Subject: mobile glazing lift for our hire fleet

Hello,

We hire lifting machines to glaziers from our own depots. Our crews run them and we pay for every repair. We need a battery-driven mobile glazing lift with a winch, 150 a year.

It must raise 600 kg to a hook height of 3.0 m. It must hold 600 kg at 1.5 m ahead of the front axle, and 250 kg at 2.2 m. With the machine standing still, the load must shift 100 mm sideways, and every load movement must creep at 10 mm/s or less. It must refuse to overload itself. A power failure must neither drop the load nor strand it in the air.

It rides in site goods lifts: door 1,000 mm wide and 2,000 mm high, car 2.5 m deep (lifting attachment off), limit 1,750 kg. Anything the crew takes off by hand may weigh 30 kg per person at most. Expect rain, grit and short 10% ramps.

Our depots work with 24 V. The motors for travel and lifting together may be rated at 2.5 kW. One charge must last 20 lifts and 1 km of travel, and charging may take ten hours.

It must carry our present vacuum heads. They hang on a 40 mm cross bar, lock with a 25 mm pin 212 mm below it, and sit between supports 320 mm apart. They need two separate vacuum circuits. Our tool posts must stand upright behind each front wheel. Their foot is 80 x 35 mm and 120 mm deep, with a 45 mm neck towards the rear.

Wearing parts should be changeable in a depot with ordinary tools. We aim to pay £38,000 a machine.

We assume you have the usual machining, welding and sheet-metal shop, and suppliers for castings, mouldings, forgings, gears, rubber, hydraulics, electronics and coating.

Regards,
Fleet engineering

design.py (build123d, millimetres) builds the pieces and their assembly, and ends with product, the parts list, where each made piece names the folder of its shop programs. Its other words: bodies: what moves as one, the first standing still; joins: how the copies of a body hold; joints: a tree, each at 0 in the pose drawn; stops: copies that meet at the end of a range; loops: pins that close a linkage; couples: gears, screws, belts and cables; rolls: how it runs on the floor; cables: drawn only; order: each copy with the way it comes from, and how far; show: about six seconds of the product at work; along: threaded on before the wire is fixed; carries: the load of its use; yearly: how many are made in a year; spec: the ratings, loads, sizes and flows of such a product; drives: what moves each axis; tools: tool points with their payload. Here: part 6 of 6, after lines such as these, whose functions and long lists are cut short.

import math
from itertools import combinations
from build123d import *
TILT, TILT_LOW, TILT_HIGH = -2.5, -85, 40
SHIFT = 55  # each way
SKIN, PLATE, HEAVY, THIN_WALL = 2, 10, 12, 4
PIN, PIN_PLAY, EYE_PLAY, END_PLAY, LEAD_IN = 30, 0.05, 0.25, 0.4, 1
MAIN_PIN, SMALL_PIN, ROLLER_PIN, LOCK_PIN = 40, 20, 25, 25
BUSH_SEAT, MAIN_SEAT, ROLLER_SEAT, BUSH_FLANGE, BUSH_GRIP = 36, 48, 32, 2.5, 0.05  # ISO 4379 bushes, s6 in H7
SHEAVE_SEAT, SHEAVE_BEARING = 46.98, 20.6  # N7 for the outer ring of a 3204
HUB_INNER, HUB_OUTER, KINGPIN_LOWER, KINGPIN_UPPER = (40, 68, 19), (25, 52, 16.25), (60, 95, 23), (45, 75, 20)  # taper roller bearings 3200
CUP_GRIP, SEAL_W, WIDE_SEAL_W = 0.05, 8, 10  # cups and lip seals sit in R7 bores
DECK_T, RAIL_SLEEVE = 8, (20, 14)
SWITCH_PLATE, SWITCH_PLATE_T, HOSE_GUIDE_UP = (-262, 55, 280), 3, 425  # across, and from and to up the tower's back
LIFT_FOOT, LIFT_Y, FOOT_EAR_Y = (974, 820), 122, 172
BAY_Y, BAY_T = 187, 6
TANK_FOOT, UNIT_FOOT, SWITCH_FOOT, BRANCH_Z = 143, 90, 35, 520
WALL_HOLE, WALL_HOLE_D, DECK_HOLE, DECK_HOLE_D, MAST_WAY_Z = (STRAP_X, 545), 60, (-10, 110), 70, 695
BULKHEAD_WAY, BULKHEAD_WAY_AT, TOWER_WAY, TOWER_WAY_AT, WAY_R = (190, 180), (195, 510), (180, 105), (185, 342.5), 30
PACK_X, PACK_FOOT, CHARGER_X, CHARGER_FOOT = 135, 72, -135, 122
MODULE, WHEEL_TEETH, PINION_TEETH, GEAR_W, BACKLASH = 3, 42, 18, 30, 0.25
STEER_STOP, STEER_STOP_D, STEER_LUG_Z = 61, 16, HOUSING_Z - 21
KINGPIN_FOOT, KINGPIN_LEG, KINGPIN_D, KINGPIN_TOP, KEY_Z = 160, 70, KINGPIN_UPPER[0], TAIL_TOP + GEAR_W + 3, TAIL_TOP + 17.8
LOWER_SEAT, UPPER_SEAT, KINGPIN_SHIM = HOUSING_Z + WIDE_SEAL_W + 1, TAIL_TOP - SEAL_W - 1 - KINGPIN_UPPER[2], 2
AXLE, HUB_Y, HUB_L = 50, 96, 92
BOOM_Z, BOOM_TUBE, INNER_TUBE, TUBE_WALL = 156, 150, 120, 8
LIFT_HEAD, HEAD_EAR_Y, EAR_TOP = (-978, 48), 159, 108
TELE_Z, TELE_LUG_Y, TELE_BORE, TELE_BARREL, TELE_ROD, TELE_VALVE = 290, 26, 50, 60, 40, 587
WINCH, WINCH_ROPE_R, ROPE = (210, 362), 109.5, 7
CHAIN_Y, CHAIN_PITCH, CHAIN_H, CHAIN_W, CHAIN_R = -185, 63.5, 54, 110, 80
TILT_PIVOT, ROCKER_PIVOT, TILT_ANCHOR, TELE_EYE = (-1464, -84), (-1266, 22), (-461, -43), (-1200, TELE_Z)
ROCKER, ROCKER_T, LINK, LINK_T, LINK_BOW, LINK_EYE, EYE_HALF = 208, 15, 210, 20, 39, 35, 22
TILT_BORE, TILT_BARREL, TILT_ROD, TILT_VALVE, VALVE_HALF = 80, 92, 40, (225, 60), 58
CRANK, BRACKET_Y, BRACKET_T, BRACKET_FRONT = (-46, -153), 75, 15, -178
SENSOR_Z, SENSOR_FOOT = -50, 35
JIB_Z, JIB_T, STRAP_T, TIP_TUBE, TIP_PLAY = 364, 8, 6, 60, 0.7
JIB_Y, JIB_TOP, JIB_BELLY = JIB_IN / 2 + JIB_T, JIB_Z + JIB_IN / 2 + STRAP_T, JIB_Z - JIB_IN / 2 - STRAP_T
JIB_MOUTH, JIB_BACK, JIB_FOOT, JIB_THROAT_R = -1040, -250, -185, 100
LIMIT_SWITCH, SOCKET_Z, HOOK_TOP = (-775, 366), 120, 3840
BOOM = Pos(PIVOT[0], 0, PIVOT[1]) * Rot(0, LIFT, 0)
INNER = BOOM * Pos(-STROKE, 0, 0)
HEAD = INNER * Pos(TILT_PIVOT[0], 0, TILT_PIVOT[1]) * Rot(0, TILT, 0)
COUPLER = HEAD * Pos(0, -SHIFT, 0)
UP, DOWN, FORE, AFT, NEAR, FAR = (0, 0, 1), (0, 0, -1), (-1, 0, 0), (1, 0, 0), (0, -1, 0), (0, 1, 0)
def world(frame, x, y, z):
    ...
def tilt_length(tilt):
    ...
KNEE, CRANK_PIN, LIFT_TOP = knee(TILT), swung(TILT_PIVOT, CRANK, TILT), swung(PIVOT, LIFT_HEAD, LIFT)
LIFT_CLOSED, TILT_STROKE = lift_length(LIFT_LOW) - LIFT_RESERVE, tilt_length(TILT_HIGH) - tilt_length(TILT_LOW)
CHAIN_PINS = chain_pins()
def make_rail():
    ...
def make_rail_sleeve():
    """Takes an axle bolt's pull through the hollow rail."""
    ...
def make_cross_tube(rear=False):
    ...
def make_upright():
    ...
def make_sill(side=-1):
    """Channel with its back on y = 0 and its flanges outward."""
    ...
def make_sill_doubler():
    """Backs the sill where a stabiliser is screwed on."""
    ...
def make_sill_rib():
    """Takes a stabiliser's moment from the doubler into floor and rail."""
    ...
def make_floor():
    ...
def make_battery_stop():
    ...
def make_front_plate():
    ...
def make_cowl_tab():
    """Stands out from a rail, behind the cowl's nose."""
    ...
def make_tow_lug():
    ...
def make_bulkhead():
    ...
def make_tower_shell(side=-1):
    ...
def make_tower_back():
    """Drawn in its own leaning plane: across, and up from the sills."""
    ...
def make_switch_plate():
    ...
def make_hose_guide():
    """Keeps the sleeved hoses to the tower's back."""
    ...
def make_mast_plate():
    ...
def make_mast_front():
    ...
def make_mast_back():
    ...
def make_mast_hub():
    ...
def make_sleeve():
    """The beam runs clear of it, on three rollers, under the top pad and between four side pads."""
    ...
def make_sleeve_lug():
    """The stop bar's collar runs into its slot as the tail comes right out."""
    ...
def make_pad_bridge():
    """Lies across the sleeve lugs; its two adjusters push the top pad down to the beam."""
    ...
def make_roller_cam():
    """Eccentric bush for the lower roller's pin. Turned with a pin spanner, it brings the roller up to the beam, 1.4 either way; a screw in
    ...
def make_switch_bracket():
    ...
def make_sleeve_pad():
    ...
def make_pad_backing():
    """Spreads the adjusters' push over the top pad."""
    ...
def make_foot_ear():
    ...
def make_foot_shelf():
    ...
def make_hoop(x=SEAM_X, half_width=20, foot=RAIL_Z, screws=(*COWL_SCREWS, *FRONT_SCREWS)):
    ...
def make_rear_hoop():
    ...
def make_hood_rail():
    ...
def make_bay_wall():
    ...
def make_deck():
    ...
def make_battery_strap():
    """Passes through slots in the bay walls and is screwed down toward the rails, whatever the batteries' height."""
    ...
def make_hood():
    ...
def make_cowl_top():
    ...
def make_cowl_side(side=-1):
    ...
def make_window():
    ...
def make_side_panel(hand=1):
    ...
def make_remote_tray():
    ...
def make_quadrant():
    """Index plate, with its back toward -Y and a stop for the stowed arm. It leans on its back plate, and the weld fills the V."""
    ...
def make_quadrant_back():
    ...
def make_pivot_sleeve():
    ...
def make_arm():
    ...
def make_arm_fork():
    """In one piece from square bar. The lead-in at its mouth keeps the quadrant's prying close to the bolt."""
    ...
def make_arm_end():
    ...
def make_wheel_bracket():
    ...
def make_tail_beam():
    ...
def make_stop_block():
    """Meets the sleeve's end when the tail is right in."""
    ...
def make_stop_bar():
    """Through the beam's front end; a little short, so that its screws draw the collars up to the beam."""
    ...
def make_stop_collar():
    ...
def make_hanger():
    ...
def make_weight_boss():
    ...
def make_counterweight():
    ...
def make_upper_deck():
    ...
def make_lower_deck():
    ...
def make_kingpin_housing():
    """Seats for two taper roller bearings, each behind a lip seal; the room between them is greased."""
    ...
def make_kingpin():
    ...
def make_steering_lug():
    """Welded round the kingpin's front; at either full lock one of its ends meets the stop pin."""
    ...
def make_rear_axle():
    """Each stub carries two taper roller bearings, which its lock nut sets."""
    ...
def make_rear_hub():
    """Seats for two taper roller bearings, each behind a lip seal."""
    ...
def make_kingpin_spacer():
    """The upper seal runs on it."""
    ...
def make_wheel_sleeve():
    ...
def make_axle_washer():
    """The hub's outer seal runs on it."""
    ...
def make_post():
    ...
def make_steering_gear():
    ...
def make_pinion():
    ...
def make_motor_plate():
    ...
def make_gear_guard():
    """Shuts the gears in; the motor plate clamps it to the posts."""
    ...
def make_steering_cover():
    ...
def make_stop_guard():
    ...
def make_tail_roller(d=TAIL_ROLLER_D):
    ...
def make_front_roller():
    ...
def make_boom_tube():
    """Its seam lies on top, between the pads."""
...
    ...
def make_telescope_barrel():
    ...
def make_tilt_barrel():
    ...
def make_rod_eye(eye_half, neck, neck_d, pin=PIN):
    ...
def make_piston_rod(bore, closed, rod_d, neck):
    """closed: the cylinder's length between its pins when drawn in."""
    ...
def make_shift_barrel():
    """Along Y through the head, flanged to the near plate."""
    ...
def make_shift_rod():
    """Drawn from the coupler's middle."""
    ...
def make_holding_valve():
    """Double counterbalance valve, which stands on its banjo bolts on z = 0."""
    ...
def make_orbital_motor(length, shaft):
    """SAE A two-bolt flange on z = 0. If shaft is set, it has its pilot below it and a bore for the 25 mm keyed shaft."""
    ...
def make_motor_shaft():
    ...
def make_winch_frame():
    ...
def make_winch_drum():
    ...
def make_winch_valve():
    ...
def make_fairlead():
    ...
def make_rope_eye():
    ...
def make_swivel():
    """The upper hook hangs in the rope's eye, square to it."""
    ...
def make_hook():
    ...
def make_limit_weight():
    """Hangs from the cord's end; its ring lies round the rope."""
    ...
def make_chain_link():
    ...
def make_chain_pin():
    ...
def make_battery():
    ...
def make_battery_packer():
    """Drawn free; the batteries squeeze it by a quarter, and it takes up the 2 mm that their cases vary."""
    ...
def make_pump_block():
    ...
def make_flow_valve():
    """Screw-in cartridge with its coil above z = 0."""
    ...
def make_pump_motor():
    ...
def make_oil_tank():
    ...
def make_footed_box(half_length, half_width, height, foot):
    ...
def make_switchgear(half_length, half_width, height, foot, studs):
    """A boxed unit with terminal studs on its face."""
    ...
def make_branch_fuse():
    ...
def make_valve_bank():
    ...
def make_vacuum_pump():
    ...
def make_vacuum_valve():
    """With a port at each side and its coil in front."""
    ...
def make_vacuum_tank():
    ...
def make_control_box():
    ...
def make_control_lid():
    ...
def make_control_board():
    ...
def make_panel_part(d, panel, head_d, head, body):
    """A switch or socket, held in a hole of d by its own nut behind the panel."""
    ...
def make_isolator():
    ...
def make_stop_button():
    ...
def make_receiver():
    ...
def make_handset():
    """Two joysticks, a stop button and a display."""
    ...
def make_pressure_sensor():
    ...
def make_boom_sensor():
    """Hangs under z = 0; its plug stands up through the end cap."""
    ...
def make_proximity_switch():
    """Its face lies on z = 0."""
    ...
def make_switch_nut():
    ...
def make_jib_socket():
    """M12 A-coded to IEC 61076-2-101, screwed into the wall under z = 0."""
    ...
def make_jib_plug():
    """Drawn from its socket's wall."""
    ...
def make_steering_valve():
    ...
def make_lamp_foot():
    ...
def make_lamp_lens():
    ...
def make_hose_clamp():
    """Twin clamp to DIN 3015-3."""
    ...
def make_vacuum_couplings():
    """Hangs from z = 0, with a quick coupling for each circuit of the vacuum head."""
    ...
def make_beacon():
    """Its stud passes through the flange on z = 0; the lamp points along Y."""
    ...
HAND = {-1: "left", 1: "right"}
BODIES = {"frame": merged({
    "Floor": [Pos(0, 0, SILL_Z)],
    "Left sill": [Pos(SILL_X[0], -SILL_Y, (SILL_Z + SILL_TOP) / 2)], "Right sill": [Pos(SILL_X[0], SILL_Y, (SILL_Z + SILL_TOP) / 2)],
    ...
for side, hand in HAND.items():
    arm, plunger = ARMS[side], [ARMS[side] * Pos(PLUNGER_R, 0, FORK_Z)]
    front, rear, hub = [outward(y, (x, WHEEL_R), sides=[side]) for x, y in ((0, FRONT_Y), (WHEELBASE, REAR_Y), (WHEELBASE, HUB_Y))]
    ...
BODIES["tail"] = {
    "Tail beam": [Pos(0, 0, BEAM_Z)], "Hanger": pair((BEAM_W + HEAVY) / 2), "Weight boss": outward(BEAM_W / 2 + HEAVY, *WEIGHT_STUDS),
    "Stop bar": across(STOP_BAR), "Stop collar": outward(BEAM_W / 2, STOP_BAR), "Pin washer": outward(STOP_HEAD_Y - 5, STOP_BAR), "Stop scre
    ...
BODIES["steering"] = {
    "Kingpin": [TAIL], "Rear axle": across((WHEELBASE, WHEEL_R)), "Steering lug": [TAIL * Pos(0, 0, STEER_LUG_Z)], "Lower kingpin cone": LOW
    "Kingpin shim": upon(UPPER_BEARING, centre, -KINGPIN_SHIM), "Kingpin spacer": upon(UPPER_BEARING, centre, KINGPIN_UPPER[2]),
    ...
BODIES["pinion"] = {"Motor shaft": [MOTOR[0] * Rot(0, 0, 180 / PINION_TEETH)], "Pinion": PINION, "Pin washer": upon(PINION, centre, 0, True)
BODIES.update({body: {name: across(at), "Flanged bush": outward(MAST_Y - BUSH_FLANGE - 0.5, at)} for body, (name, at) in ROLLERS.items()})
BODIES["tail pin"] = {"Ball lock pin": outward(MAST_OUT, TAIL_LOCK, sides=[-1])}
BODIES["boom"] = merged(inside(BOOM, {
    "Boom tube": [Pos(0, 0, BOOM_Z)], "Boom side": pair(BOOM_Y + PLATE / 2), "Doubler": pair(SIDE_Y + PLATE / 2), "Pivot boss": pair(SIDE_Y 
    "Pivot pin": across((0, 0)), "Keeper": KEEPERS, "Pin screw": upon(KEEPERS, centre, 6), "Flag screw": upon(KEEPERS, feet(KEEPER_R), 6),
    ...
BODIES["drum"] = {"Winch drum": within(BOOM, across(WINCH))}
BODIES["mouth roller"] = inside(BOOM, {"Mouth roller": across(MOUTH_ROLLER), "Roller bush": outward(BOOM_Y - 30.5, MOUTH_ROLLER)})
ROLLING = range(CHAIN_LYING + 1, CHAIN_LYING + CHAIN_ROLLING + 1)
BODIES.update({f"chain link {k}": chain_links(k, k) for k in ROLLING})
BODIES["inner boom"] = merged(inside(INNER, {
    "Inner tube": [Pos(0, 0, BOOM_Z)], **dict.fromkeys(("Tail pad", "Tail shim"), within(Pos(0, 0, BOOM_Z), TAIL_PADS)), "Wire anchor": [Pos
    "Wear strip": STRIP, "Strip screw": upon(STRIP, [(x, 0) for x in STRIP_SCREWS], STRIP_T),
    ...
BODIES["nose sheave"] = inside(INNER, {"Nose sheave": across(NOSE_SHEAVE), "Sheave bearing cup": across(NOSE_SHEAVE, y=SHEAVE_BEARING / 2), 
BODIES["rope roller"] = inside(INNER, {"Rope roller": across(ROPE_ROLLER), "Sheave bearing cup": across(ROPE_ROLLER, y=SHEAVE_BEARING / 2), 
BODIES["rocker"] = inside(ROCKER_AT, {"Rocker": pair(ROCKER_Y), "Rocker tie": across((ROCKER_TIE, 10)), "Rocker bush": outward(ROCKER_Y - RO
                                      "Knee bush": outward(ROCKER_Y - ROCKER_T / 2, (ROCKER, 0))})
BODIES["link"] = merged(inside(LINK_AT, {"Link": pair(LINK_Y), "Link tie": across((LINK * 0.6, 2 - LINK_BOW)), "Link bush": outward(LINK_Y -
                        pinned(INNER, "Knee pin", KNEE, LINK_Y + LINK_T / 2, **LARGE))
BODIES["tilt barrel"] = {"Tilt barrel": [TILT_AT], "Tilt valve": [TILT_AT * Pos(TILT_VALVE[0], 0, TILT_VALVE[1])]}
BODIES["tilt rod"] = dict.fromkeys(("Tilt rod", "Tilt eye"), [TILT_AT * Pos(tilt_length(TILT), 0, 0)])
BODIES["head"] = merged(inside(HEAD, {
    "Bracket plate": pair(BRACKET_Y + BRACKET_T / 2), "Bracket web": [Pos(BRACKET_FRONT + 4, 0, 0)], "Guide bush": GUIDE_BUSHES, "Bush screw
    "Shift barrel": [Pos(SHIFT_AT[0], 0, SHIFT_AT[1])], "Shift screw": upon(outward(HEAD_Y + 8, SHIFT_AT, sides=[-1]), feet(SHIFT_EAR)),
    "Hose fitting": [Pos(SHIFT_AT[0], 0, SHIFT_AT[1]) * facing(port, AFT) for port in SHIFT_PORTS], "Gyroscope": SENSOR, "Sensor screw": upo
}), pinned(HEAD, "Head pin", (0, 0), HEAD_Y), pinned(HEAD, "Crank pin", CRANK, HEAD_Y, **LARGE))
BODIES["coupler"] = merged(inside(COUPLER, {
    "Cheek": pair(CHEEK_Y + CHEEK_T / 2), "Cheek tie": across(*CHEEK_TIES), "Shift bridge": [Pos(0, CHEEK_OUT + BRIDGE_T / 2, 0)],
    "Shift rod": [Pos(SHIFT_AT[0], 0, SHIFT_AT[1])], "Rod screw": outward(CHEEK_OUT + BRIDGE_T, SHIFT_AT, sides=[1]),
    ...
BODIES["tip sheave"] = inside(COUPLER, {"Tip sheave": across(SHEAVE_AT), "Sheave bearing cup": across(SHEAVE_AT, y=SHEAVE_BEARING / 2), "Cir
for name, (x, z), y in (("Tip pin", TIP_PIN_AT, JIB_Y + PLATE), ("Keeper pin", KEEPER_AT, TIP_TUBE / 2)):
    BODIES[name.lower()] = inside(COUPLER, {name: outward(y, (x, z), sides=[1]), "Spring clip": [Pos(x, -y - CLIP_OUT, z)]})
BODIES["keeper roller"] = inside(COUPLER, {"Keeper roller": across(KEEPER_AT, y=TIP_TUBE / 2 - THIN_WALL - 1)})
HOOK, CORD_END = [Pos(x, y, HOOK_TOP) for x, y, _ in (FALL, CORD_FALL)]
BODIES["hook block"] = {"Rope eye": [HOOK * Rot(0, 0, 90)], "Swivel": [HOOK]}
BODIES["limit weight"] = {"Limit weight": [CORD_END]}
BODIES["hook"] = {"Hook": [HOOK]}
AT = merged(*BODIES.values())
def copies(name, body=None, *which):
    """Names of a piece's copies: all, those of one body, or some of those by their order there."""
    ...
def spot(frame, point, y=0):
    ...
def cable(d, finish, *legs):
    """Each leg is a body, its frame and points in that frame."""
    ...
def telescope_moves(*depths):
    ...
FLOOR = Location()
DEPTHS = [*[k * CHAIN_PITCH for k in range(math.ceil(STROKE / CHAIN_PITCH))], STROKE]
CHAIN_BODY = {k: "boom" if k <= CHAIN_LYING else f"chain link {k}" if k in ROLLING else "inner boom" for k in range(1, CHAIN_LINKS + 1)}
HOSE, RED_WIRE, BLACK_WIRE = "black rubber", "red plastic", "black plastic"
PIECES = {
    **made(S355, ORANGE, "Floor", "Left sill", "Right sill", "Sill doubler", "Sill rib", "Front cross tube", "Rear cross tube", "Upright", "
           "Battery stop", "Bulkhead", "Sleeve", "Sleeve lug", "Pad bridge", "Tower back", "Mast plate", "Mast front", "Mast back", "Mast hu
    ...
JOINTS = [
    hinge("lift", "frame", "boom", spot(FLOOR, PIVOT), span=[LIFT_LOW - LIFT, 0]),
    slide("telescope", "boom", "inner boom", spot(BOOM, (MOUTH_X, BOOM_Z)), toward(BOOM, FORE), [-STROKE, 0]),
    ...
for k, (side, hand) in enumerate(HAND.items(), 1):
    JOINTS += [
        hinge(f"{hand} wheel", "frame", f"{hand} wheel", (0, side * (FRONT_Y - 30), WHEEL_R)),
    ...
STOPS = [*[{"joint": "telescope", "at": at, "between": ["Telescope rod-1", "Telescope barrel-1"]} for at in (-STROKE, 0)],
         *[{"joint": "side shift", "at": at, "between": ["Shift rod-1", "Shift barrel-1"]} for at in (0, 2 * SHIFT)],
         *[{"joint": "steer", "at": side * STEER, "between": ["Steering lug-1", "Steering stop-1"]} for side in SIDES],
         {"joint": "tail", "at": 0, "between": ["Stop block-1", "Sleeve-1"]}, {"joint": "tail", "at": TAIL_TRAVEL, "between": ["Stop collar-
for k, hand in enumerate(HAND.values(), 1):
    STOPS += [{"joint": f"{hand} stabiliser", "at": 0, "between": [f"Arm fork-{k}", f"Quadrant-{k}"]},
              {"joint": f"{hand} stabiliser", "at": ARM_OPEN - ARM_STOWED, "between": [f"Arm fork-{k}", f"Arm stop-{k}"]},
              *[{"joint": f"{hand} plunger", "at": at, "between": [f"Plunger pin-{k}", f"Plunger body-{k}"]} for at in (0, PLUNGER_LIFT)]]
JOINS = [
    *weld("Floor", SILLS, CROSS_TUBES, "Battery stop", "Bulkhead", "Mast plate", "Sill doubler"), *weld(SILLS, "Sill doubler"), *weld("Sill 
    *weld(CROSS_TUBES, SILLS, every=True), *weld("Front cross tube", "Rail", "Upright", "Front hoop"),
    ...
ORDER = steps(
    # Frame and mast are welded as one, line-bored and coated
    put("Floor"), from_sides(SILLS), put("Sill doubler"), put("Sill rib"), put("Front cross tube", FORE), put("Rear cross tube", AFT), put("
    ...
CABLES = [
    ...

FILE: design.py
    *[cable(5, BLACK_WIRE, ("inner boom", INNER, (-1180, -165, 345), (-1290, -92, 232), (-1385, -84, 108), (-1402, -108, 10), (-1428, -128, -42)),
            ("head", HEAD, (-12, -114, 28), (-42, -102, 102), (-52, -60, 125)), *end) for end in (
        [("head", HEAD, (-124, -30, 104), (-172, -15, 60), (BRACKET_FRONT - 8, 0, SENSOR_Z + 20))],
        [("coupler", COUPLER, (-85, 25, 168), (-135, 12, 160), (-175, 0, 127), (JIB_BACK + 50, 0, SOCKET_Z))])],
    cable(5, BLACK_WIRE, ("coupler", COUPLER, (JIB_BACK - 10, 0, SOCKET_Z), (-470, 0, 125), (-610, 0, 285), (-662, 15, 342), (-667, 42, 347), (-700, 54, 358), (LIMIT_SWITCH[0] + 25, JIB_Y + 13, LIMIT_SWITCH[1]))),
]

if __name__ == "__main__":
    assembly = Compound(children=[
        AT["Floor"][0] * make_floor(),  # Floor-1
        AT["Left sill"][0] * make_sill(-1),  # Left sill-1
        AT["Right sill"][0] * make_sill(1),  # Right sill-1
        *AT["Sill doubler"] * make_sill_doubler(),  # Sill doubler
        *AT["Sill rib"] * make_sill_rib(),  # Sill rib
        AT["Front cross tube"][0] * make_cross_tube(),  # Front cross tube-1
        AT["Rear cross tube"][0] * make_cross_tube(rear=True),  # Rear cross tube-1
        *AT["Upright"] * make_upright(),  # Upright
        *AT["Rail"] * make_rail(),  # Rail
        *AT["Rail sleeve"] * make_rail_sleeve(),  # Rail sleeve
        AT["Front plate"][0] * make_front_plate(),  # Front plate-1
        *AT["Cowl tab"] * make_cowl_tab(),  # Cowl tab
        *AT["Tow lug"] * make_tow_lug(),  # Tow lug
        *AT["Battery stop"] * make_battery_stop(),  # Battery stop
        AT["Bulkhead"][0] * make_bulkhead(),  # Bulkhead-1
        AT["Sleeve"][0] * make_sleeve(),  # Sleeve-1
        *AT["Sleeve lug"] * make_sleeve_lug(),  # Sleeve lug
        AT["Pad bridge"][0] * make_pad_bridge(),  # Pad bridge-1
        AT["Sleeve pad"][0] * make_sleeve_pad(),  # Sleeve pad-1
        AT["Pad backing"][0] * make_pad_backing(),  # Pad backing-1
        *AT["Side pad"] * make_side_pad(),  # Side pad
        *AT["Roller cam"] * make_roller_cam(),  # Roller cam
        *AT["Cam screw"] * make_button_screw(8, 16),  # Cam screw
        AT["Cam pin"][0] * make_cam_pin(),  # Cam pin-1
        *AT["Switch bracket"] * make_switch_bracket(),  # Switch bracket
        *AT["Bracket screw"] * make_button_screw(6, 12),  # Bracket screw
        *AT["Switch nut"] * make_switch_nut(),  # Switch nut
        AT["Pin switch"][0] * make_proximity_switch(),  # Pin switch-1
        AT["Tail switch"][0] * make_proximity_switch(),  # Tail switch-1
        AT["Tower back"][0] * make_tower_back(),  # Tower back-1
        AT["Left shell"][0] * make_tower_shell(-1),  # Left shell-1
        AT["Right shell"][0] * make_tower_shell(1),  # Right shell-1
        *AT["Mast plate"] * make_mast_plate(),  # Mast plate
        AT["Mast front"][0] * make_mast_front(),  # Mast front-1
        AT["Mast back"][0] * make_mast_back(),  # Mast back-1
        AT["Mast hub"][0] * make_mast_hub(),  # Mast hub-1
        *AT["Pivot bush"] * make_flanged_bush(MAIN_PIN, MAIN_SEAT, 40),  # Pivot bush
        *AT["Foot ear"] * make_foot_ear(),  # Foot ear
        *AT["Foot shelf"] * make_foot_shelf(),  # Foot shelf
        *AT["Foot gusset"] * make_foot_gusset(),  # Foot gusset
        *AT["Foot pin"] * make_foot_pin(),  # Foot pin
        *AT["Flag"] * make_flag(),  # Flag
        *AT["Pin screw"] * make_button_screw(10, 20),  # Pin screw
        *AT["Flag screw"] * make_button_screw(8, 16),  # Flag screw
        AT["Front hoop"][0] * make_hoop(),  # Front hoop-1
        AT["Rear hoop"][0] * make_rear_hoop(),  # Rear hoop-1
        *AT["Hood rail"] * make_hood_rail(),  # Hood rail
        *AT["Bay wall"] * make_bay_wall(),  # Bay wall
        *AT["Wall grommet"] * make_grommet(WALL_HOLE_D, BAY_T),  # Wall grommet
        AT["Deck grommet"][0] * make_grommet(DECK_HOLE_D, DECK_T),  # Deck grommet-1
        *AT["Bulkhead trim"] * make_edge_trim(*BULKHEAD_WAY, HEAVY),  # Bulkhead trim
        *AT["Tower trim"] * make_edge_trim(*TOWER_WAY, PLATE),  # Tower trim
        AT["Drive axle"][0] * make_drive_axle(),  # Drive axle-1
        AT["Traction motor"][0] * make_traction_motor(),  # Traction motor-1
        AT["Deck"][0] * make_deck(),  # Deck-1
        *AT["Axle bolt"] * make_bolt(12, 130),  # Axle bolt
        *AT["Battery"] * make_battery(),  # Battery
        *AT["Battery packer"] * make_battery_packer(),  # Battery packer
        AT["Battery strap"][0] * make_battery_strap(),  # Battery strap-1
        *AT["Strap screw"] * make_cap_screw(8, 80),  # Strap screw
        AT["Pump block"][0] * make_pump_block(),  # Pump block-1
        AT["Pump motor"][0] * make_pump_motor(),  # Pump motor-1
        AT["Oil tank"][0] * make_oil_tank(),  # Oil tank-1
        AT["Flow valve"][0] * make_flow_valve(),  # Flow valve-1
        *AT["Foot screw"] * make_cap_screw(8, 16),  # Foot screw
        AT["Charger"][0] * make_switchgear(108, 70, 62, CHARGER_FOOT, [(-80, 50), (80, 50)]),  # Charger-1
        AT["Valve bank"][0] * make_valve_bank(),  # Valve bank-1
        *AT["Vacuum pump"] * make_vacuum_pump(),  # Vacuum pump
        *AT["Vacuum tank"] * make_vacuum_tank(),  # Vacuum tank
        *AT["Vacuum valve"] * make_vacuum_valve(),  # Vacuum valve
        AT["Level sensor"][0] * make_footed_box(25, 20, 24, SWITCH_FOOT),  # Level sensor-1
        AT["Traction controller"][0] * make_switchgear(76, 60, 55, UNIT_FOOT, [(x, 35) for x in (-54, -18, 18, 54)]),  # Traction controller-1
        AT["Contactor"][0] * make_switchgear(24, 32, 70, SWITCH_FOOT, [(0, -16), (0, 16)]),  # Contactor-1
        AT["Main fuse"][0] * make_switchgear(22, 45, 30, SWITCH_FOOT, [(0, -30), (0, 30)]),  # Main fuse-1
        AT["Board fuse"][0] * make_branch_fuse(),  # Board fuse-1
        AT["Charger fuse"][0] * make_branch_fuse(),  # Charger fuse-1
        AT["Earth tag"][0] * make_ring(6.4, 14, 1),  # Earth tag-1
        AT["Earth screw"][0] * make_cap_screw(6, 10),  # Earth screw-1
        AT["Control box"][0] * make_control_box(),  # Control box-1
        AT["Control board"][0] * make_control_board(),  # Control board-1
        *AT["Board screw"] * make_cap_screw(3, 8),  # Board screw
        AT["Control lid"][0] * make_control_lid(),  # Control lid-1
        *AT["Lid screw"] * make_cap_screw(4, 12),  # Lid screw
        *AT["Unit screw"] * make_cap_screw(6, 12),  # Unit screw
        AT["Switch plate"][0] * make_switch_plate(),  # Switch plate-1
        AT["Hose guide"][0] * make_hose_guide(),  # Hose guide-1
        *AT["Plate screw"] * make_button_screw(6, 12),  # Plate screw
        AT["Isolator"][0] * make_isolator(),  # Isolator-1
        AT["Charging inlet"][0] * make_panel_part(30, PLATE + SWITCH_PLATE_T, 48, 22, 30),  # Charging inlet-1
        *AT["Panel nut"] * make_ring(30, 42, 6),  # Panel nut
        AT["Lamp foot"][0] * make_lamp_foot(),  # Lamp foot-1
        AT["Lamp lens"][0] * make_lamp_lens(),  # Lamp lens-1
        *AT["Lamp screw"] * make_cap_screw(6, 12),  # Lamp screw
        AT["Remote tray"][0] * make_remote_tray(),  # Remote tray-1
        AT["Handset"][0] * make_handset(),  # Handset-1
        *AT["Tray screw"] * make_button_screw(6, 12),  # Tray screw
        AT["Cowl top"][0] * make_cowl_top(),  # Cowl top-1
        AT["Left cowl"][0] * make_cowl_side(-1),  # Left cowl-1
        AT["Right cowl"][0] * make_cowl_side(1),  # Right cowl-1
        AT["Hood"][0] * make_hood(),  # Hood-1
        AT["Left panel"][0] * make_side_panel(1),  # Left panel-1
        AT["Right panel"][0] * make_side_panel(-1),  # Right panel-1
        *AT["Cover screw"] * make_button_screw(6, 12),  # Cover screw
        *AT["Window"] * make_window(),  # Window
        *AT["Window screw"] * make_button_screw(5, 12),  # Window screw
        *AT["Window nut"] * make_nut(5, 4.7, 1.5),  # Window nut
        *AT["Quadrant"] * make_quadrant(),  # Quadrant
        *AT["Quadrant back"] * make_quadrant_back(),  # Quadrant back
        *AT["Quadrant screw"] * make_cap_screw(10, 35),  # Quadrant screw
        *AT["Arm stop"] * make_cap_screw(10, 16),  # Arm stop
        *AT["Nose pin"] * make_nose_pin(),  # Nose pin
        *AT["Pin washer"] * make_pin_washer(),  # Pin washer
        *AT["Half shaft"] * make_half_shaft(),  # Half shaft
        *AT["Rim"] * make_rim(),  # Rim
        *AT["Front tyre"] * make_front_tyre(),  # Front tyre
        *AT["Wheel nut"] * make_nut(12, 10.8),  # Wheel nut
        *AT["Rear hub"] * make_rear_hub(),  # Rear hub
        *AT["Inner hub cup"] * make_cup(*HUB_INNER),  # Inner hub cup
        *AT["Hub bearing cup"] * make_cup(*HUB_OUTER),  # Hub bearing cup
        *AT["Inner hub seal"] * make_ring(AXLE, HUB_INNER[1], SEAL_W),  # Inner hub seal
        *AT["Hub seal"] * make_ring(32, HUB_OUTER[1], SEAL_W),  # Hub seal
        *AT["Wheel stud"] * make_cap_screw(12, 35),  # Wheel stud
        *AT["Rear tyre"] * make_rear_tyre(),  # Rear tyre
        *AT["Arm"] * make_arm(),  # Arm
        *AT["Arm fork"] * make_arm_fork(),  # Arm fork
        *AT["Arm end"] * make_arm_end(),  # Arm end
        *AT["Wheel bracket"] * make_wheel_bracket(),  # Wheel bracket
        *AT["Pivot sleeve"] * make_pivot_sleeve(),  # Pivot sleeve
        *AT["Arm bolt"] * make_bolt(16, 90),  # Arm bolt
        *AT["Arm nut"] * make_nut(16, 14.8, 4.8),  # Arm nut
        *AT["Plunger body"] * make_plunger_body(),  # Plunger body
        *AT["Wheel sleeve"] * make_wheel_sleeve(),  # Wheel sleeve
        *AT["Arm wheel screw"] * make_cap_screw(12, 55),  # Arm wheel screw
        *AT["Plunger pin"] * make_plunger_pin(),  # Plunger pin
        *AT["Arm wheel"] * make_arm_wheel(),  # Arm wheel
        *AT["Lift barrel"] * make_lift_barrel(),  # Lift barrel
        *AT["Pressure sensor"] * make_pressure_sensor(),  # Pressure sensor
        *AT["Lift rod"] * make_piston_rod(63, LIFT_CLOSED, 40, 50),  # Lift rod
        *AT["Lift eye"] * make_rod_eye(HEAD_EAR_Y - LIFT_Y - 0.5, 50, 46),  # Lift eye
        *AT["Shackle"] * make_shackle(),  # Shackle
        *AT["Shackle pin"] * make_shackle_pin(),  # Shackle pin
        AT["Tail beam"][0] * make_tail_beam(),  # Tail beam-1
        *AT["Hanger"] * make_hanger(),  # Hanger
        *AT["Weight boss"] * make_weight_boss(),  # Weight boss
        *AT["Stop block"] * make_stop_block(),  # Stop block
        AT["Stop bar"][0] * make_stop_bar(),  # Stop bar-1
        *AT["Stop collar"] * make_stop_collar(),  # Stop collar
        *AT["Stop screw"] * make_bolt(10, 20),  # Stop screw
        AT["Upper deck"][0] * make_upper_deck(),  # Upper deck-1
        AT["Lower deck"][0] * make_lower_deck(),  # Lower deck-1
        *AT["Counterweight"] * make_counterweight(),  # Counterweight
        *AT["Weight stud"] * make_threaded_rod(20, 310),  # Weight stud
        *AT["Weight washer"] * make_ring(22, 60, 4),  # Weight washer
        *AT["Weight nut"] * make_nut(20, 18, 6),  # Weight nut
        AT["Kingpin housing"][0] * make_kingpin_housing(),  # Kingpin housing-1
        *AT["Housing bolt"] * make_bolt(10, 60),  # Housing bolt
        AT["Steering stop"][0] * make_dowel(STEER_STOP_D, 70),  # Steering stop-1
        AT["Lower kingpin cup"][0] * make_cup(*KINGPIN_LOWER),  # Lower kingpin cup-1
        AT["Lower kingpin seal"][0] * make_ring(KINGPIN_LEG, KINGPIN_LOWER[1], WIDE_SEAL_W),  # Lower kingpin seal-1
        AT["Kingpin cup"][0] * make_cup(*KINGPIN_UPPER),  # Kingpin cup-1
        AT["Kingpin seal"][0] * make_ring(55, KINGPIN_UPPER[1], SEAL_W),  # Kingpin seal-1
        *AT["Post"] * make_post(),  # Post
        AT["Gear guard"][0] * make_gear_guard(),  # Gear guard-1
        AT["Motor plate"][0] * make_motor_plate(),  # Motor plate-1
        *AT["Post screw"] * make_cap_screw(10, 75),  # Post screw
        AT["Steering motor"][0] * make_orbital_motor(128, True),  # Steering motor-1
        *AT["Motor screw"] * make_cap_screw(12, 30),  # Motor screw
        AT["Steering valve"][0] * make_steering_valve(),  # Steering valve-1
        AT["Steering cover"][0] * make_steering_cover(),  # Steering cover-1
        *AT["Stop guard"] * make_stop_guard(),  # Stop guard
        AT["Stop button"][0] * make_stop_button(),  # Stop button-1
        AT["Button nut"][0] * make_ring(22, 30, 5),  # Button nut-1
        AT["Receiver"][0] * make_receiver(),  # Receiver-1
        *AT["Receiver screw"] * make_cap_screw(6, 12),  # Receiver screw
        AT["Kingpin"][0] * make_kingpin(),  # Kingpin-1
        AT["Rear axle"][0] * make_rear_axle(),  # Rear axle-1
        AT["Steering lug"][0] * make_steering_lug(),  # Steering lug-1
        AT["Lower kingpin cone"][0] * make_cone(*KINGPIN_LOWER),  # Lower kingpin cone-1
        AT["Kingpin cone"][0] * make_cone(*KINGPIN_UPPER),  # Kingpin cone-1
        AT["Kingpin shim"][0] * make_ring(KINGPIN_D + 0.1, 55, KINGPIN_SHIM),  # Kingpin shim-1
        AT["Kingpin spacer"][0] * make_kingpin_spacer(),  # Kingpin spacer-1
        AT["Key"][0] * make_key(),  # Key-1
        AT["Steering gear"][0] * make_steering_gear(),  # Steering gear-1
        *AT["Large washer"] * make_large_washer(),  # Large washer
        *AT["Inner hub cone"] * make_cone(*HUB_INNER),  # Inner hub cone
        *AT["Hub bearing cone"] * make_cone(*HUB_OUTER),  # Hub bearing cone
        *AT["Axle washer"] * make_axle_washer(),  # Axle washer
        *AT["Axle nut"] * make_nut(20, 18, 6),  # Axle nut
        AT["Motor shaft"][0] * make_motor_shaft(),  # Motor shaft-1
        AT["Pinion"][0] * make_pinion(),  # Pinion-1
        *AT["Tail roller"] * make_tail_roller(),  # Tail roller
        AT["Front roller"][0] * make_front_roller(),  # Front roller-1
        *AT["Flanged bush"] * make_flanged_bush(PIN, BUSH_SEAT, 30),  # Flanged bush
        AT["Ball lock pin"][0] * make_ball_lock_pin(),  # Ball lock pin-1
        AT["Boom tube"][0] * make_boom_tube(),  # Boom tube-1
        *AT["Boom side"] * make_boom_side(),  # Boom side
        *AT["Doubler"] * make_doubler(),  # Doubler
        *AT["Pivot boss"] * make_pivot_boss(),  # Pivot boss
        AT["Pivot pin"][0] * make_pivot_pin(),  # Pivot pin-1
        *AT["Keeper"] * make_keeper(),  # Keeper
        *AT["Head ear"] * make_head_ear(),  # Head ear
        *AT["Head shelf"] * make_head_shelf(),  # Head shelf
        *AT["Gusset"] * make_gusset(),  # Gusset
        *AT["Telescope lug"] * make_telescope_lug(),  # Telescope lug
        AT["Telescope barrel"][0] * make_telescope_barrel(),  # Telescope barrel-1
        AT["Telescope valve"][0] * make_holding_valve(),  # Telescope valve-1
        AT["Winch deck"][0] * make_winch_deck(),  # Winch deck-1
        AT["Winch frame"][0] * make_winch_frame(),  # Winch frame-1
        AT["Winch motor"][0] * make_orbital_motor(168, False),  # Winch motor-1
        AT["Winch valve"][0] * make_winch_valve(),  # Winch valve-1
        *AT["Winch bolt"] * make_bolt(12, 25),  # Winch bolt
        AT["End cap"][0] * make_end_cap(),  # End cap-1
        AT["Boom sensor"][0] * make_boom_sensor(),  # Boom sensor-1
        *AT["Cap screw"] * make_button_screw(5, 12),  # Cap screw
        AT["Pad seat"][0] * make_pad_seat(),  # Pad seat-1
        *AT["Pad cover"] * make_pad_cover(),  # Pad cover
        *AT["Wear pad"] * make_wear_pad(),  # Wear pad
        *AT["Pad disc"] * make_pad_disc(),  # Pad disc
        *AT["Pad screw"] * make_cap_screw(6, 20),  # Pad screw
        *AT["Adjuster"] * make_threaded_rod(12, 25, True),  # Adjuster
        *AT["Adjuster nut"] * make_nut(12, 6),  # Adjuster nut
        *AT["Grease nipple"] * make_grease_nipple(),  # Grease nipple
        *AT["Guide plate"] * make_guide_plate(),  # Guide plate
        *AT["Guide bar"] * make_guide_bar(),  # Guide bar
        *AT["Guide screw"] * make_button_screw(8, 16),  # Guide screw
        AT["Tray rail"][0] * make_tray_rail(),  # Tray rail-1
        *AT["Tray bracket"] * make_tray_bracket(),  # Tray bracket
        *AT["Line clamp"] * make_line_clamp(),  # Line clamp
        *AT["Line plate"] * make_line_plate(),  # Line plate
        *AT["Line screw"] * make_cap_screw(6, 40),  # Line screw
        AT["Chain tray"][0] * make_chain_tray(),  # Chain tray-1
        AT["Chain shim"][0] * make_chain_shim(),  # Chain shim-1
        *AT["Chain screw"] * make_button_screw(6, 12),  # Chain screw
        AT["Lift pin"][0] * make_lift_pin(),  # Lift pin-1
        AT["Telescope pin"][0] * make_telescope_pin(),  # Telescope pin-1
        AT["Roller pin"][0] * make_roller_pin(),  # Roller pin-1
        *AT["Chain link"] * make_chain_link(),  # Chain link
        *AT["Chain pin"] * make_chain_pin(),  # Chain pin
        AT["Winch drum"][0] * make_winch_drum(),  # Winch drum-1
        AT["Mouth roller"][0] * make_mouth_roller(),  # Mouth roller-1
        *AT["Roller bush"] * make_ring(ROLLER_PIN, ROLLER_SEAT + BUSH_GRIP, 30, 0.5),  # Roller bush
        AT["Inner tube"][0] * make_inner_tube(),  # Inner tube-1
        *AT["Tail pad"] * make_tail_pad(),  # Tail pad
        *AT["Tail shim"] * make_tail_shim(),  # Tail shim
        AT["Wire anchor"][0] * make_wire_anchor(),  # Wire anchor-1
        AT["Wear strip"][0] * make_wear_strip(),  # Wear strip-1
        *AT["Strip screw"] * make_button_screw(5, 12),  # Strip screw
        *AT["Nose plate"] * make_nose_plate(),  # Nose plate
        *AT["Nose doubler"] * make_nose_doubler(),  # Nose doubler
        AT["Nose web"][0] * make_nose_web(),  # Nose web-1
        AT["Nose hub"][0] * make_nose_hub(),  # Nose hub-1
        AT["Nose bar"][0] * make_nose_bar(),  # Nose bar-1
        *AT["Bar screw"] * make_bolt(8, 25),  # Bar screw
        *AT["Sheave bearing cone"] * make_ring(SMALL_PIN, 28.6, SHEAVE_BEARING),  # Sheave bearing cone
        *AT["Nose spacer"] * make_nose_spacer(),  # Nose spacer
        *AT["Rocker spacer"] * make_rocker_spacer(),  # Rocker spacer
        AT["Telescope rod"][0] * make_piston_rod(TELE_BORE, -TELE_EYE[0], TELE_ROD, 60),  # Telescope rod-1
        AT["Telescope eye"][0] * make_rod_eye(INNER_TUBE / 2 - 0.5, 60, 46),  # Telescope eye-1
        AT["Hose cover"][0] * make_hose_cover(),  # Hose cover-1
        *AT["Brow screw"] * make_button_screw(8, 12),  # Brow screw
        AT["Vacuum couplings"][0] * make_vacuum_couplings(),  # Vacuum couplings-1
        *AT["Coupling screw"] * make_button_screw(6, 12),  # Coupling screw
        AT["Hose clamp"][0] * make_hose_clamp(),  # Hose clamp-1
        AT["Clamp screw"][0] * make_bolt(8, 35),  # Clamp screw-1
        AT["Beacon"][0] * make_beacon(),  # Beacon-1
        AT["Beacon nut"][0] * make_nut(20, 10),  # Beacon nut-1
        *AT["Nose axle"] * make_nose_axle(),  # Nose axle
        *AT["Small washer"] * make_ring(8.4, 24, 2),  # Small washer
        *AT["Small pin screw"] * make_button_screw(8, 16),  # Small pin screw
        AT["Nose sheave"][0] * make_nose_sheave(),  # Nose sheave-1
        *AT["Sheave bearing cup"] * make_ring(28.9, 47, SHEAVE_BEARING, 0.3),  # Sheave bearing cup
        *AT["Circlip"] * make_circlip(),  # Circlip
        AT["Rope roller"][0] * make_rope_roller(),  # Rope roller-1
        *AT["Rocker"] * make_rocker(),  # Rocker
        AT["Rocker tie"][0] * make_rocker_tie(),  # Rocker tie-1
        *AT["Rocker bush"] * make_ring(PIN, BUSH_SEAT + BUSH_GRIP, ROCKER_T, 0.5),  # Rocker bush
        *AT["Knee bush"] * make_ring(MAIN_PIN, MAIN_SEAT + BUSH_GRIP, ROCKER_T, 0.5),  # Knee bush
        *AT["Link bush"] * make_ring(MAIN_PIN, MAIN_SEAT + BUSH_GRIP, LINK_T, 0.5),  # Link bush
        *AT["Link"] * make_link(),  # Link
        AT["Link tie"][0] * make_link_tie(),  # Link tie-1
        AT["Knee pin"][0] * make_knee_pin(),  # Knee pin-1
        AT["Tilt barrel"][0] * make_tilt_barrel(),  # Tilt barrel-1
        AT["Tilt valve"][0] * make_holding_valve(),  # Tilt valve-1
        AT["Tilt rod"][0] * make_piston_rod(TILT_BORE, tilt_length(TILT_LOW), TILT_ROD, 150),  # Tilt rod-1
        AT["Tilt eye"][0] * make_rod_eye(EYE_HALF, 150, 43, MAIN_PIN),  # Tilt eye-1
        *AT["Bracket plate"] * make_bracket_plate(),  # Bracket plate
        AT["Bracket web"][0] * make_bracket_web(),  # Bracket web-1
        *AT["Guide bush"] * make_guide_bush(),  # Guide bush
        *AT["Bush screw"] * make_cap_screw(8, 16),  # Bush screw
        AT["Shift barrel"][0] * make_shift_barrel(),  # Shift barrel-1
        *AT["Shift screw"] * make_button_screw(8, 20),  # Shift screw
        *AT["Hose fitting"] * make_hose_fitting(),  # Hose fitting
        AT["Gyroscope"][0] * make_footed_box(25, 20, 24, SENSOR_FOOT),  # Gyroscope-1
        *AT["Sensor screw"] * make_cap_screw(6, 10),  # Sensor screw
        AT["Head pin"][0] * make_head_pin(),  # Head pin-1
        AT["Crank pin"][0] * make_crank_pin(),  # Crank pin-1
        *AT["Cheek"] * make_cheek(),  # Cheek
        *AT["Cheek tie"] * make_cheek_tie(),  # Cheek tie
        AT["Shift bridge"][0] * make_shift_bridge(),  # Shift bridge-1
        AT["Shift rod"][0] * make_shift_rod(),  # Shift rod-1
        AT["Rod screw"][0] * make_bolt(10, 40),  # Rod screw-1
        AT["Lock pin"][0] * make_lock_pin(),  # Lock pin-1
        AT["Lock handle"][0] * make_lock_handle(),  # Lock handle-1
        AT["Jib socket"][0] * make_jib_socket(),  # Jib socket-1
        AT["Jib plug"][0] * make_jib_plug(),  # Jib plug-1
        *AT["Jib side"] * make_jib_side(),  # Jib side
        AT["Top strap"][0] * make_top_strap(),  # Top strap-1
        AT["Belly strap"][0] * make_belly_strap(),  # Belly strap-1

        AT["Jib collar"][0] * make_jib_collar(),  # Jib collar-1
        *AT["Tip boss"] * make_tip_boss(),  # Tip boss
        AT["Hook bar"][0] * make_hook_bar(),  # Hook bar-1
        *AT["Bar cap"] * make_bar_cap(),  # Bar cap
        AT["Lock tube"][0] * make_lock_tube(),  # Lock tube-1
        *AT["Jib gusset"] * make_jib_gusset(),  # Jib gusset
        *AT["Jib rest"] * make_jib_rest(),  # Jib rest
        AT["Tip tube"][0] * make_tip_tube(),  # Tip tube-1
        AT["Tip pin"][0] * make_clevis_pin(2 * (JIB_Y + PLATE)),  # Tip pin-1
        AT["Keeper pin"][0] * make_clevis_pin(TIP_TUBE),  # Keeper pin-1
        *AT["Spring clip"] * make_r_clip(),  # Spring clip
        AT["Keeper roller"][0] * make_keeper_roller(),  # Keeper roller-1
        AT["Cord eye"][0] * make_cord_eye(),  # Cord eye-1
        *AT["Tip spacer"] * make_tip_spacer(),  # Tip spacer
        AT["Fairlead"][0] * make_fairlead(),  # Fairlead-1
        AT["Limit switch"][0] * make_footed_box(25, 16, 26, SWITCH_FOOT),  # Limit switch-1
        *AT["Guide rod"] * make_guide_rod(),  # Guide rod
        AT["Tip axle"][0] * make_tip_axle(),  # Tip axle-1
        AT["Tip sheave"][0] * make_tip_sheave(),  # Tip sheave-1
        AT["Rope eye"][0] * make_rope_eye(),  # Rope eye-1
        AT["Swivel"][0] * make_swivel(),  # Swivel-1
        AT["Limit weight"][0] * make_limit_weight(),  # Limit weight-1
        AT["Hook"][0] * make_hook(),  # Hook-1
    ])

product = {
    "name": "Glazing lift 600 with winch jib",
    "yearly": 150,
    "pieces": PIECES,
    "bodies": {body: [copy for name in table for copy in copies(name, body)] for body, table in BODIES.items()},
    "joins": JOINS,
    "joints": JOINTS,
    "stops": STOPS,
    "loops": [*[{"between": [f"{hand} rod", "boom"], "at": spot(FLOOR, LIFT_TOP, side * LIFT_Y), "axis": FAR} for side, hand in HAND.items()],
              {"between": ["rocker", "link"], "at": spot(INNER, KNEE), "axis": FAR}, {"between": ["tilt rod", "link"], "at": spot(INNER, KNEE), "axis": FAR},
              {"between": [CHAIN_BODY[ROLLING[-1]], "inner boom"], "at": spot(BOOM, CHAIN_PINS[ROLLING[-1]], CHAIN_Y), "axis": FAR}],
    "couples": [{"follows": "pinion", "drive": "steer", "ratio": -WHEEL_TEETH / PINION_TEETH, "between": ["Pinion-1", "Steering gear-1"]},
                {"follows": "hoist", "drive": "winch", "ratio": math.radians(WINCH_ROPE_R), "drum": "Winch drum-1"}],
    "rolls": {"along": FORE, "wheels": [["left wheel", "Front tyre-1"], ["right wheel", "Front tyre-2"], ["left rear wheel", "Rear tyre-1"], ["right rear wheel", "Rear tyre-2"]]},
    # Hydraulic ratings are at 170 bar and, as peaks, at the relief valve's 200; steering has its own relief at 130, and the telescope at 150. Lift, telescope and tilt can take the pump's whole flow, the rest is throttled.
    # The flow valve meters 0.1 to 3.2 l/min by the joystick's travel, with ramps, and 0.6 at most with the creep switch on: the jib's tip moves at 3 mm/s at the slowest.
    # One motor turns both front wheels through the differential, and the lift's rating is that of both cylinders
    # On steering and cylinders the "brake" is a holding valve, on the side shift its closed spool
    "drives": [*[{"joint": f"{hand} wheel", "by": ["Drive axle-1", f"Half shaft-{k}"], "rated": 130, "peak": 300, "speed": 240, "brake": True} for k, hand in enumerate(HAND.values(), 1)],
               {"joint": "steer", "by": ["Steering motor-1", "Motor shaft-1"], "rated": 350, "peak": 400, "speed": 30, "brake": True},
               {"joint": "lift", "by": ["Lift barrel-1", "Lift rod-1"], "rated": 36000, "peak": 42000, "speed": 1.1, "brake": True},
               {"joint": "telescope", "by": ["Telescope barrel-1", "Telescope rod-1"], "rated": 26500, "peak": 29400, "speed": 27, "brake": True},
               {"joint": "tilt", "by": ["Tilt barrel-1", "Tilt rod-1"], "rated": 11700, "peak": 13800, "speed": 4.2, "brake": True},
               {"joint": "side shift", "by": ["Shift barrel-1", "Shift rod-1"], "rated": 14000, "peak": 16500, "speed": 20, "brake": True},
               {"joint": "winch", "by": ["Winch frame-1", "Winch drum-1"], "rated": 840, "peak": 990, "speed": 30, "brake": True}],
    # Load chart: from both lift cylinders' pressures, the boom's length and angle, the gyroscope and the tail switch, the board stops every move that adds
    #   to the moment at 75% of tipping. 600 kg holds to 1500 ahead of the front axle with the tail in and to 1700 with it out (100 less with the boom low, 100 more with it steep);
    #   at full level reach, 2420, the limits are 320 and 380 kg. The larger chart needs both the tail switch and the pin switch.
    # The board stops the boom at the ends of its range, by the boom sensor less the level sensor, 15 before the pistons land. A boom beyond them counts as overloaded,
    #   and the boom doesn't work on more than 1.5 degrees of lean
    # With the jib plugged in, lift and tilt stop where the jib points 15 degrees down (600 kg asks 135 bar of the tilt cylinder) or 52 degrees up (the rope hangs 90 clear of its toe)
    # With the tail's lock pin out, the boom is locked and the machine only creeps, at 0.05 m/s
    "tools": [{"on": "Hook-1", "at": world(HOOK, 0, 0, -448), "payload_kg": 600}],
    "carries": [{"on": ["Hook-1"], "newtons": 5900}],
    "cables": CABLES,
    "order": ORDER,
    "show": [{"move": {"roll": 500}, "seconds": 1},
             {"move": {"lift": -36, "tilt": 20, "steer": 40}, "seconds": 1.4},
             {"move": {"winch": 500, "side shift": 2 * SHIFT, "steer": 0}, "seconds": 1.2},
             *telescope_moves(*DEPTHS[1:]),
             {"move": {"winch": 0, "lift": -10, "tilt": -15, "side shift": SHIFT}, "seconds": 1.4},
             *telescope_moves(*DEPTHS[-2::-1]),
             {"move": {"lift": 0, "tilt": 0, "side shift": 0, "roll": 0}, "seconds": 1}],
    "spec": {"grams": 1563000, "volts": 24, "watts": 2500},
}
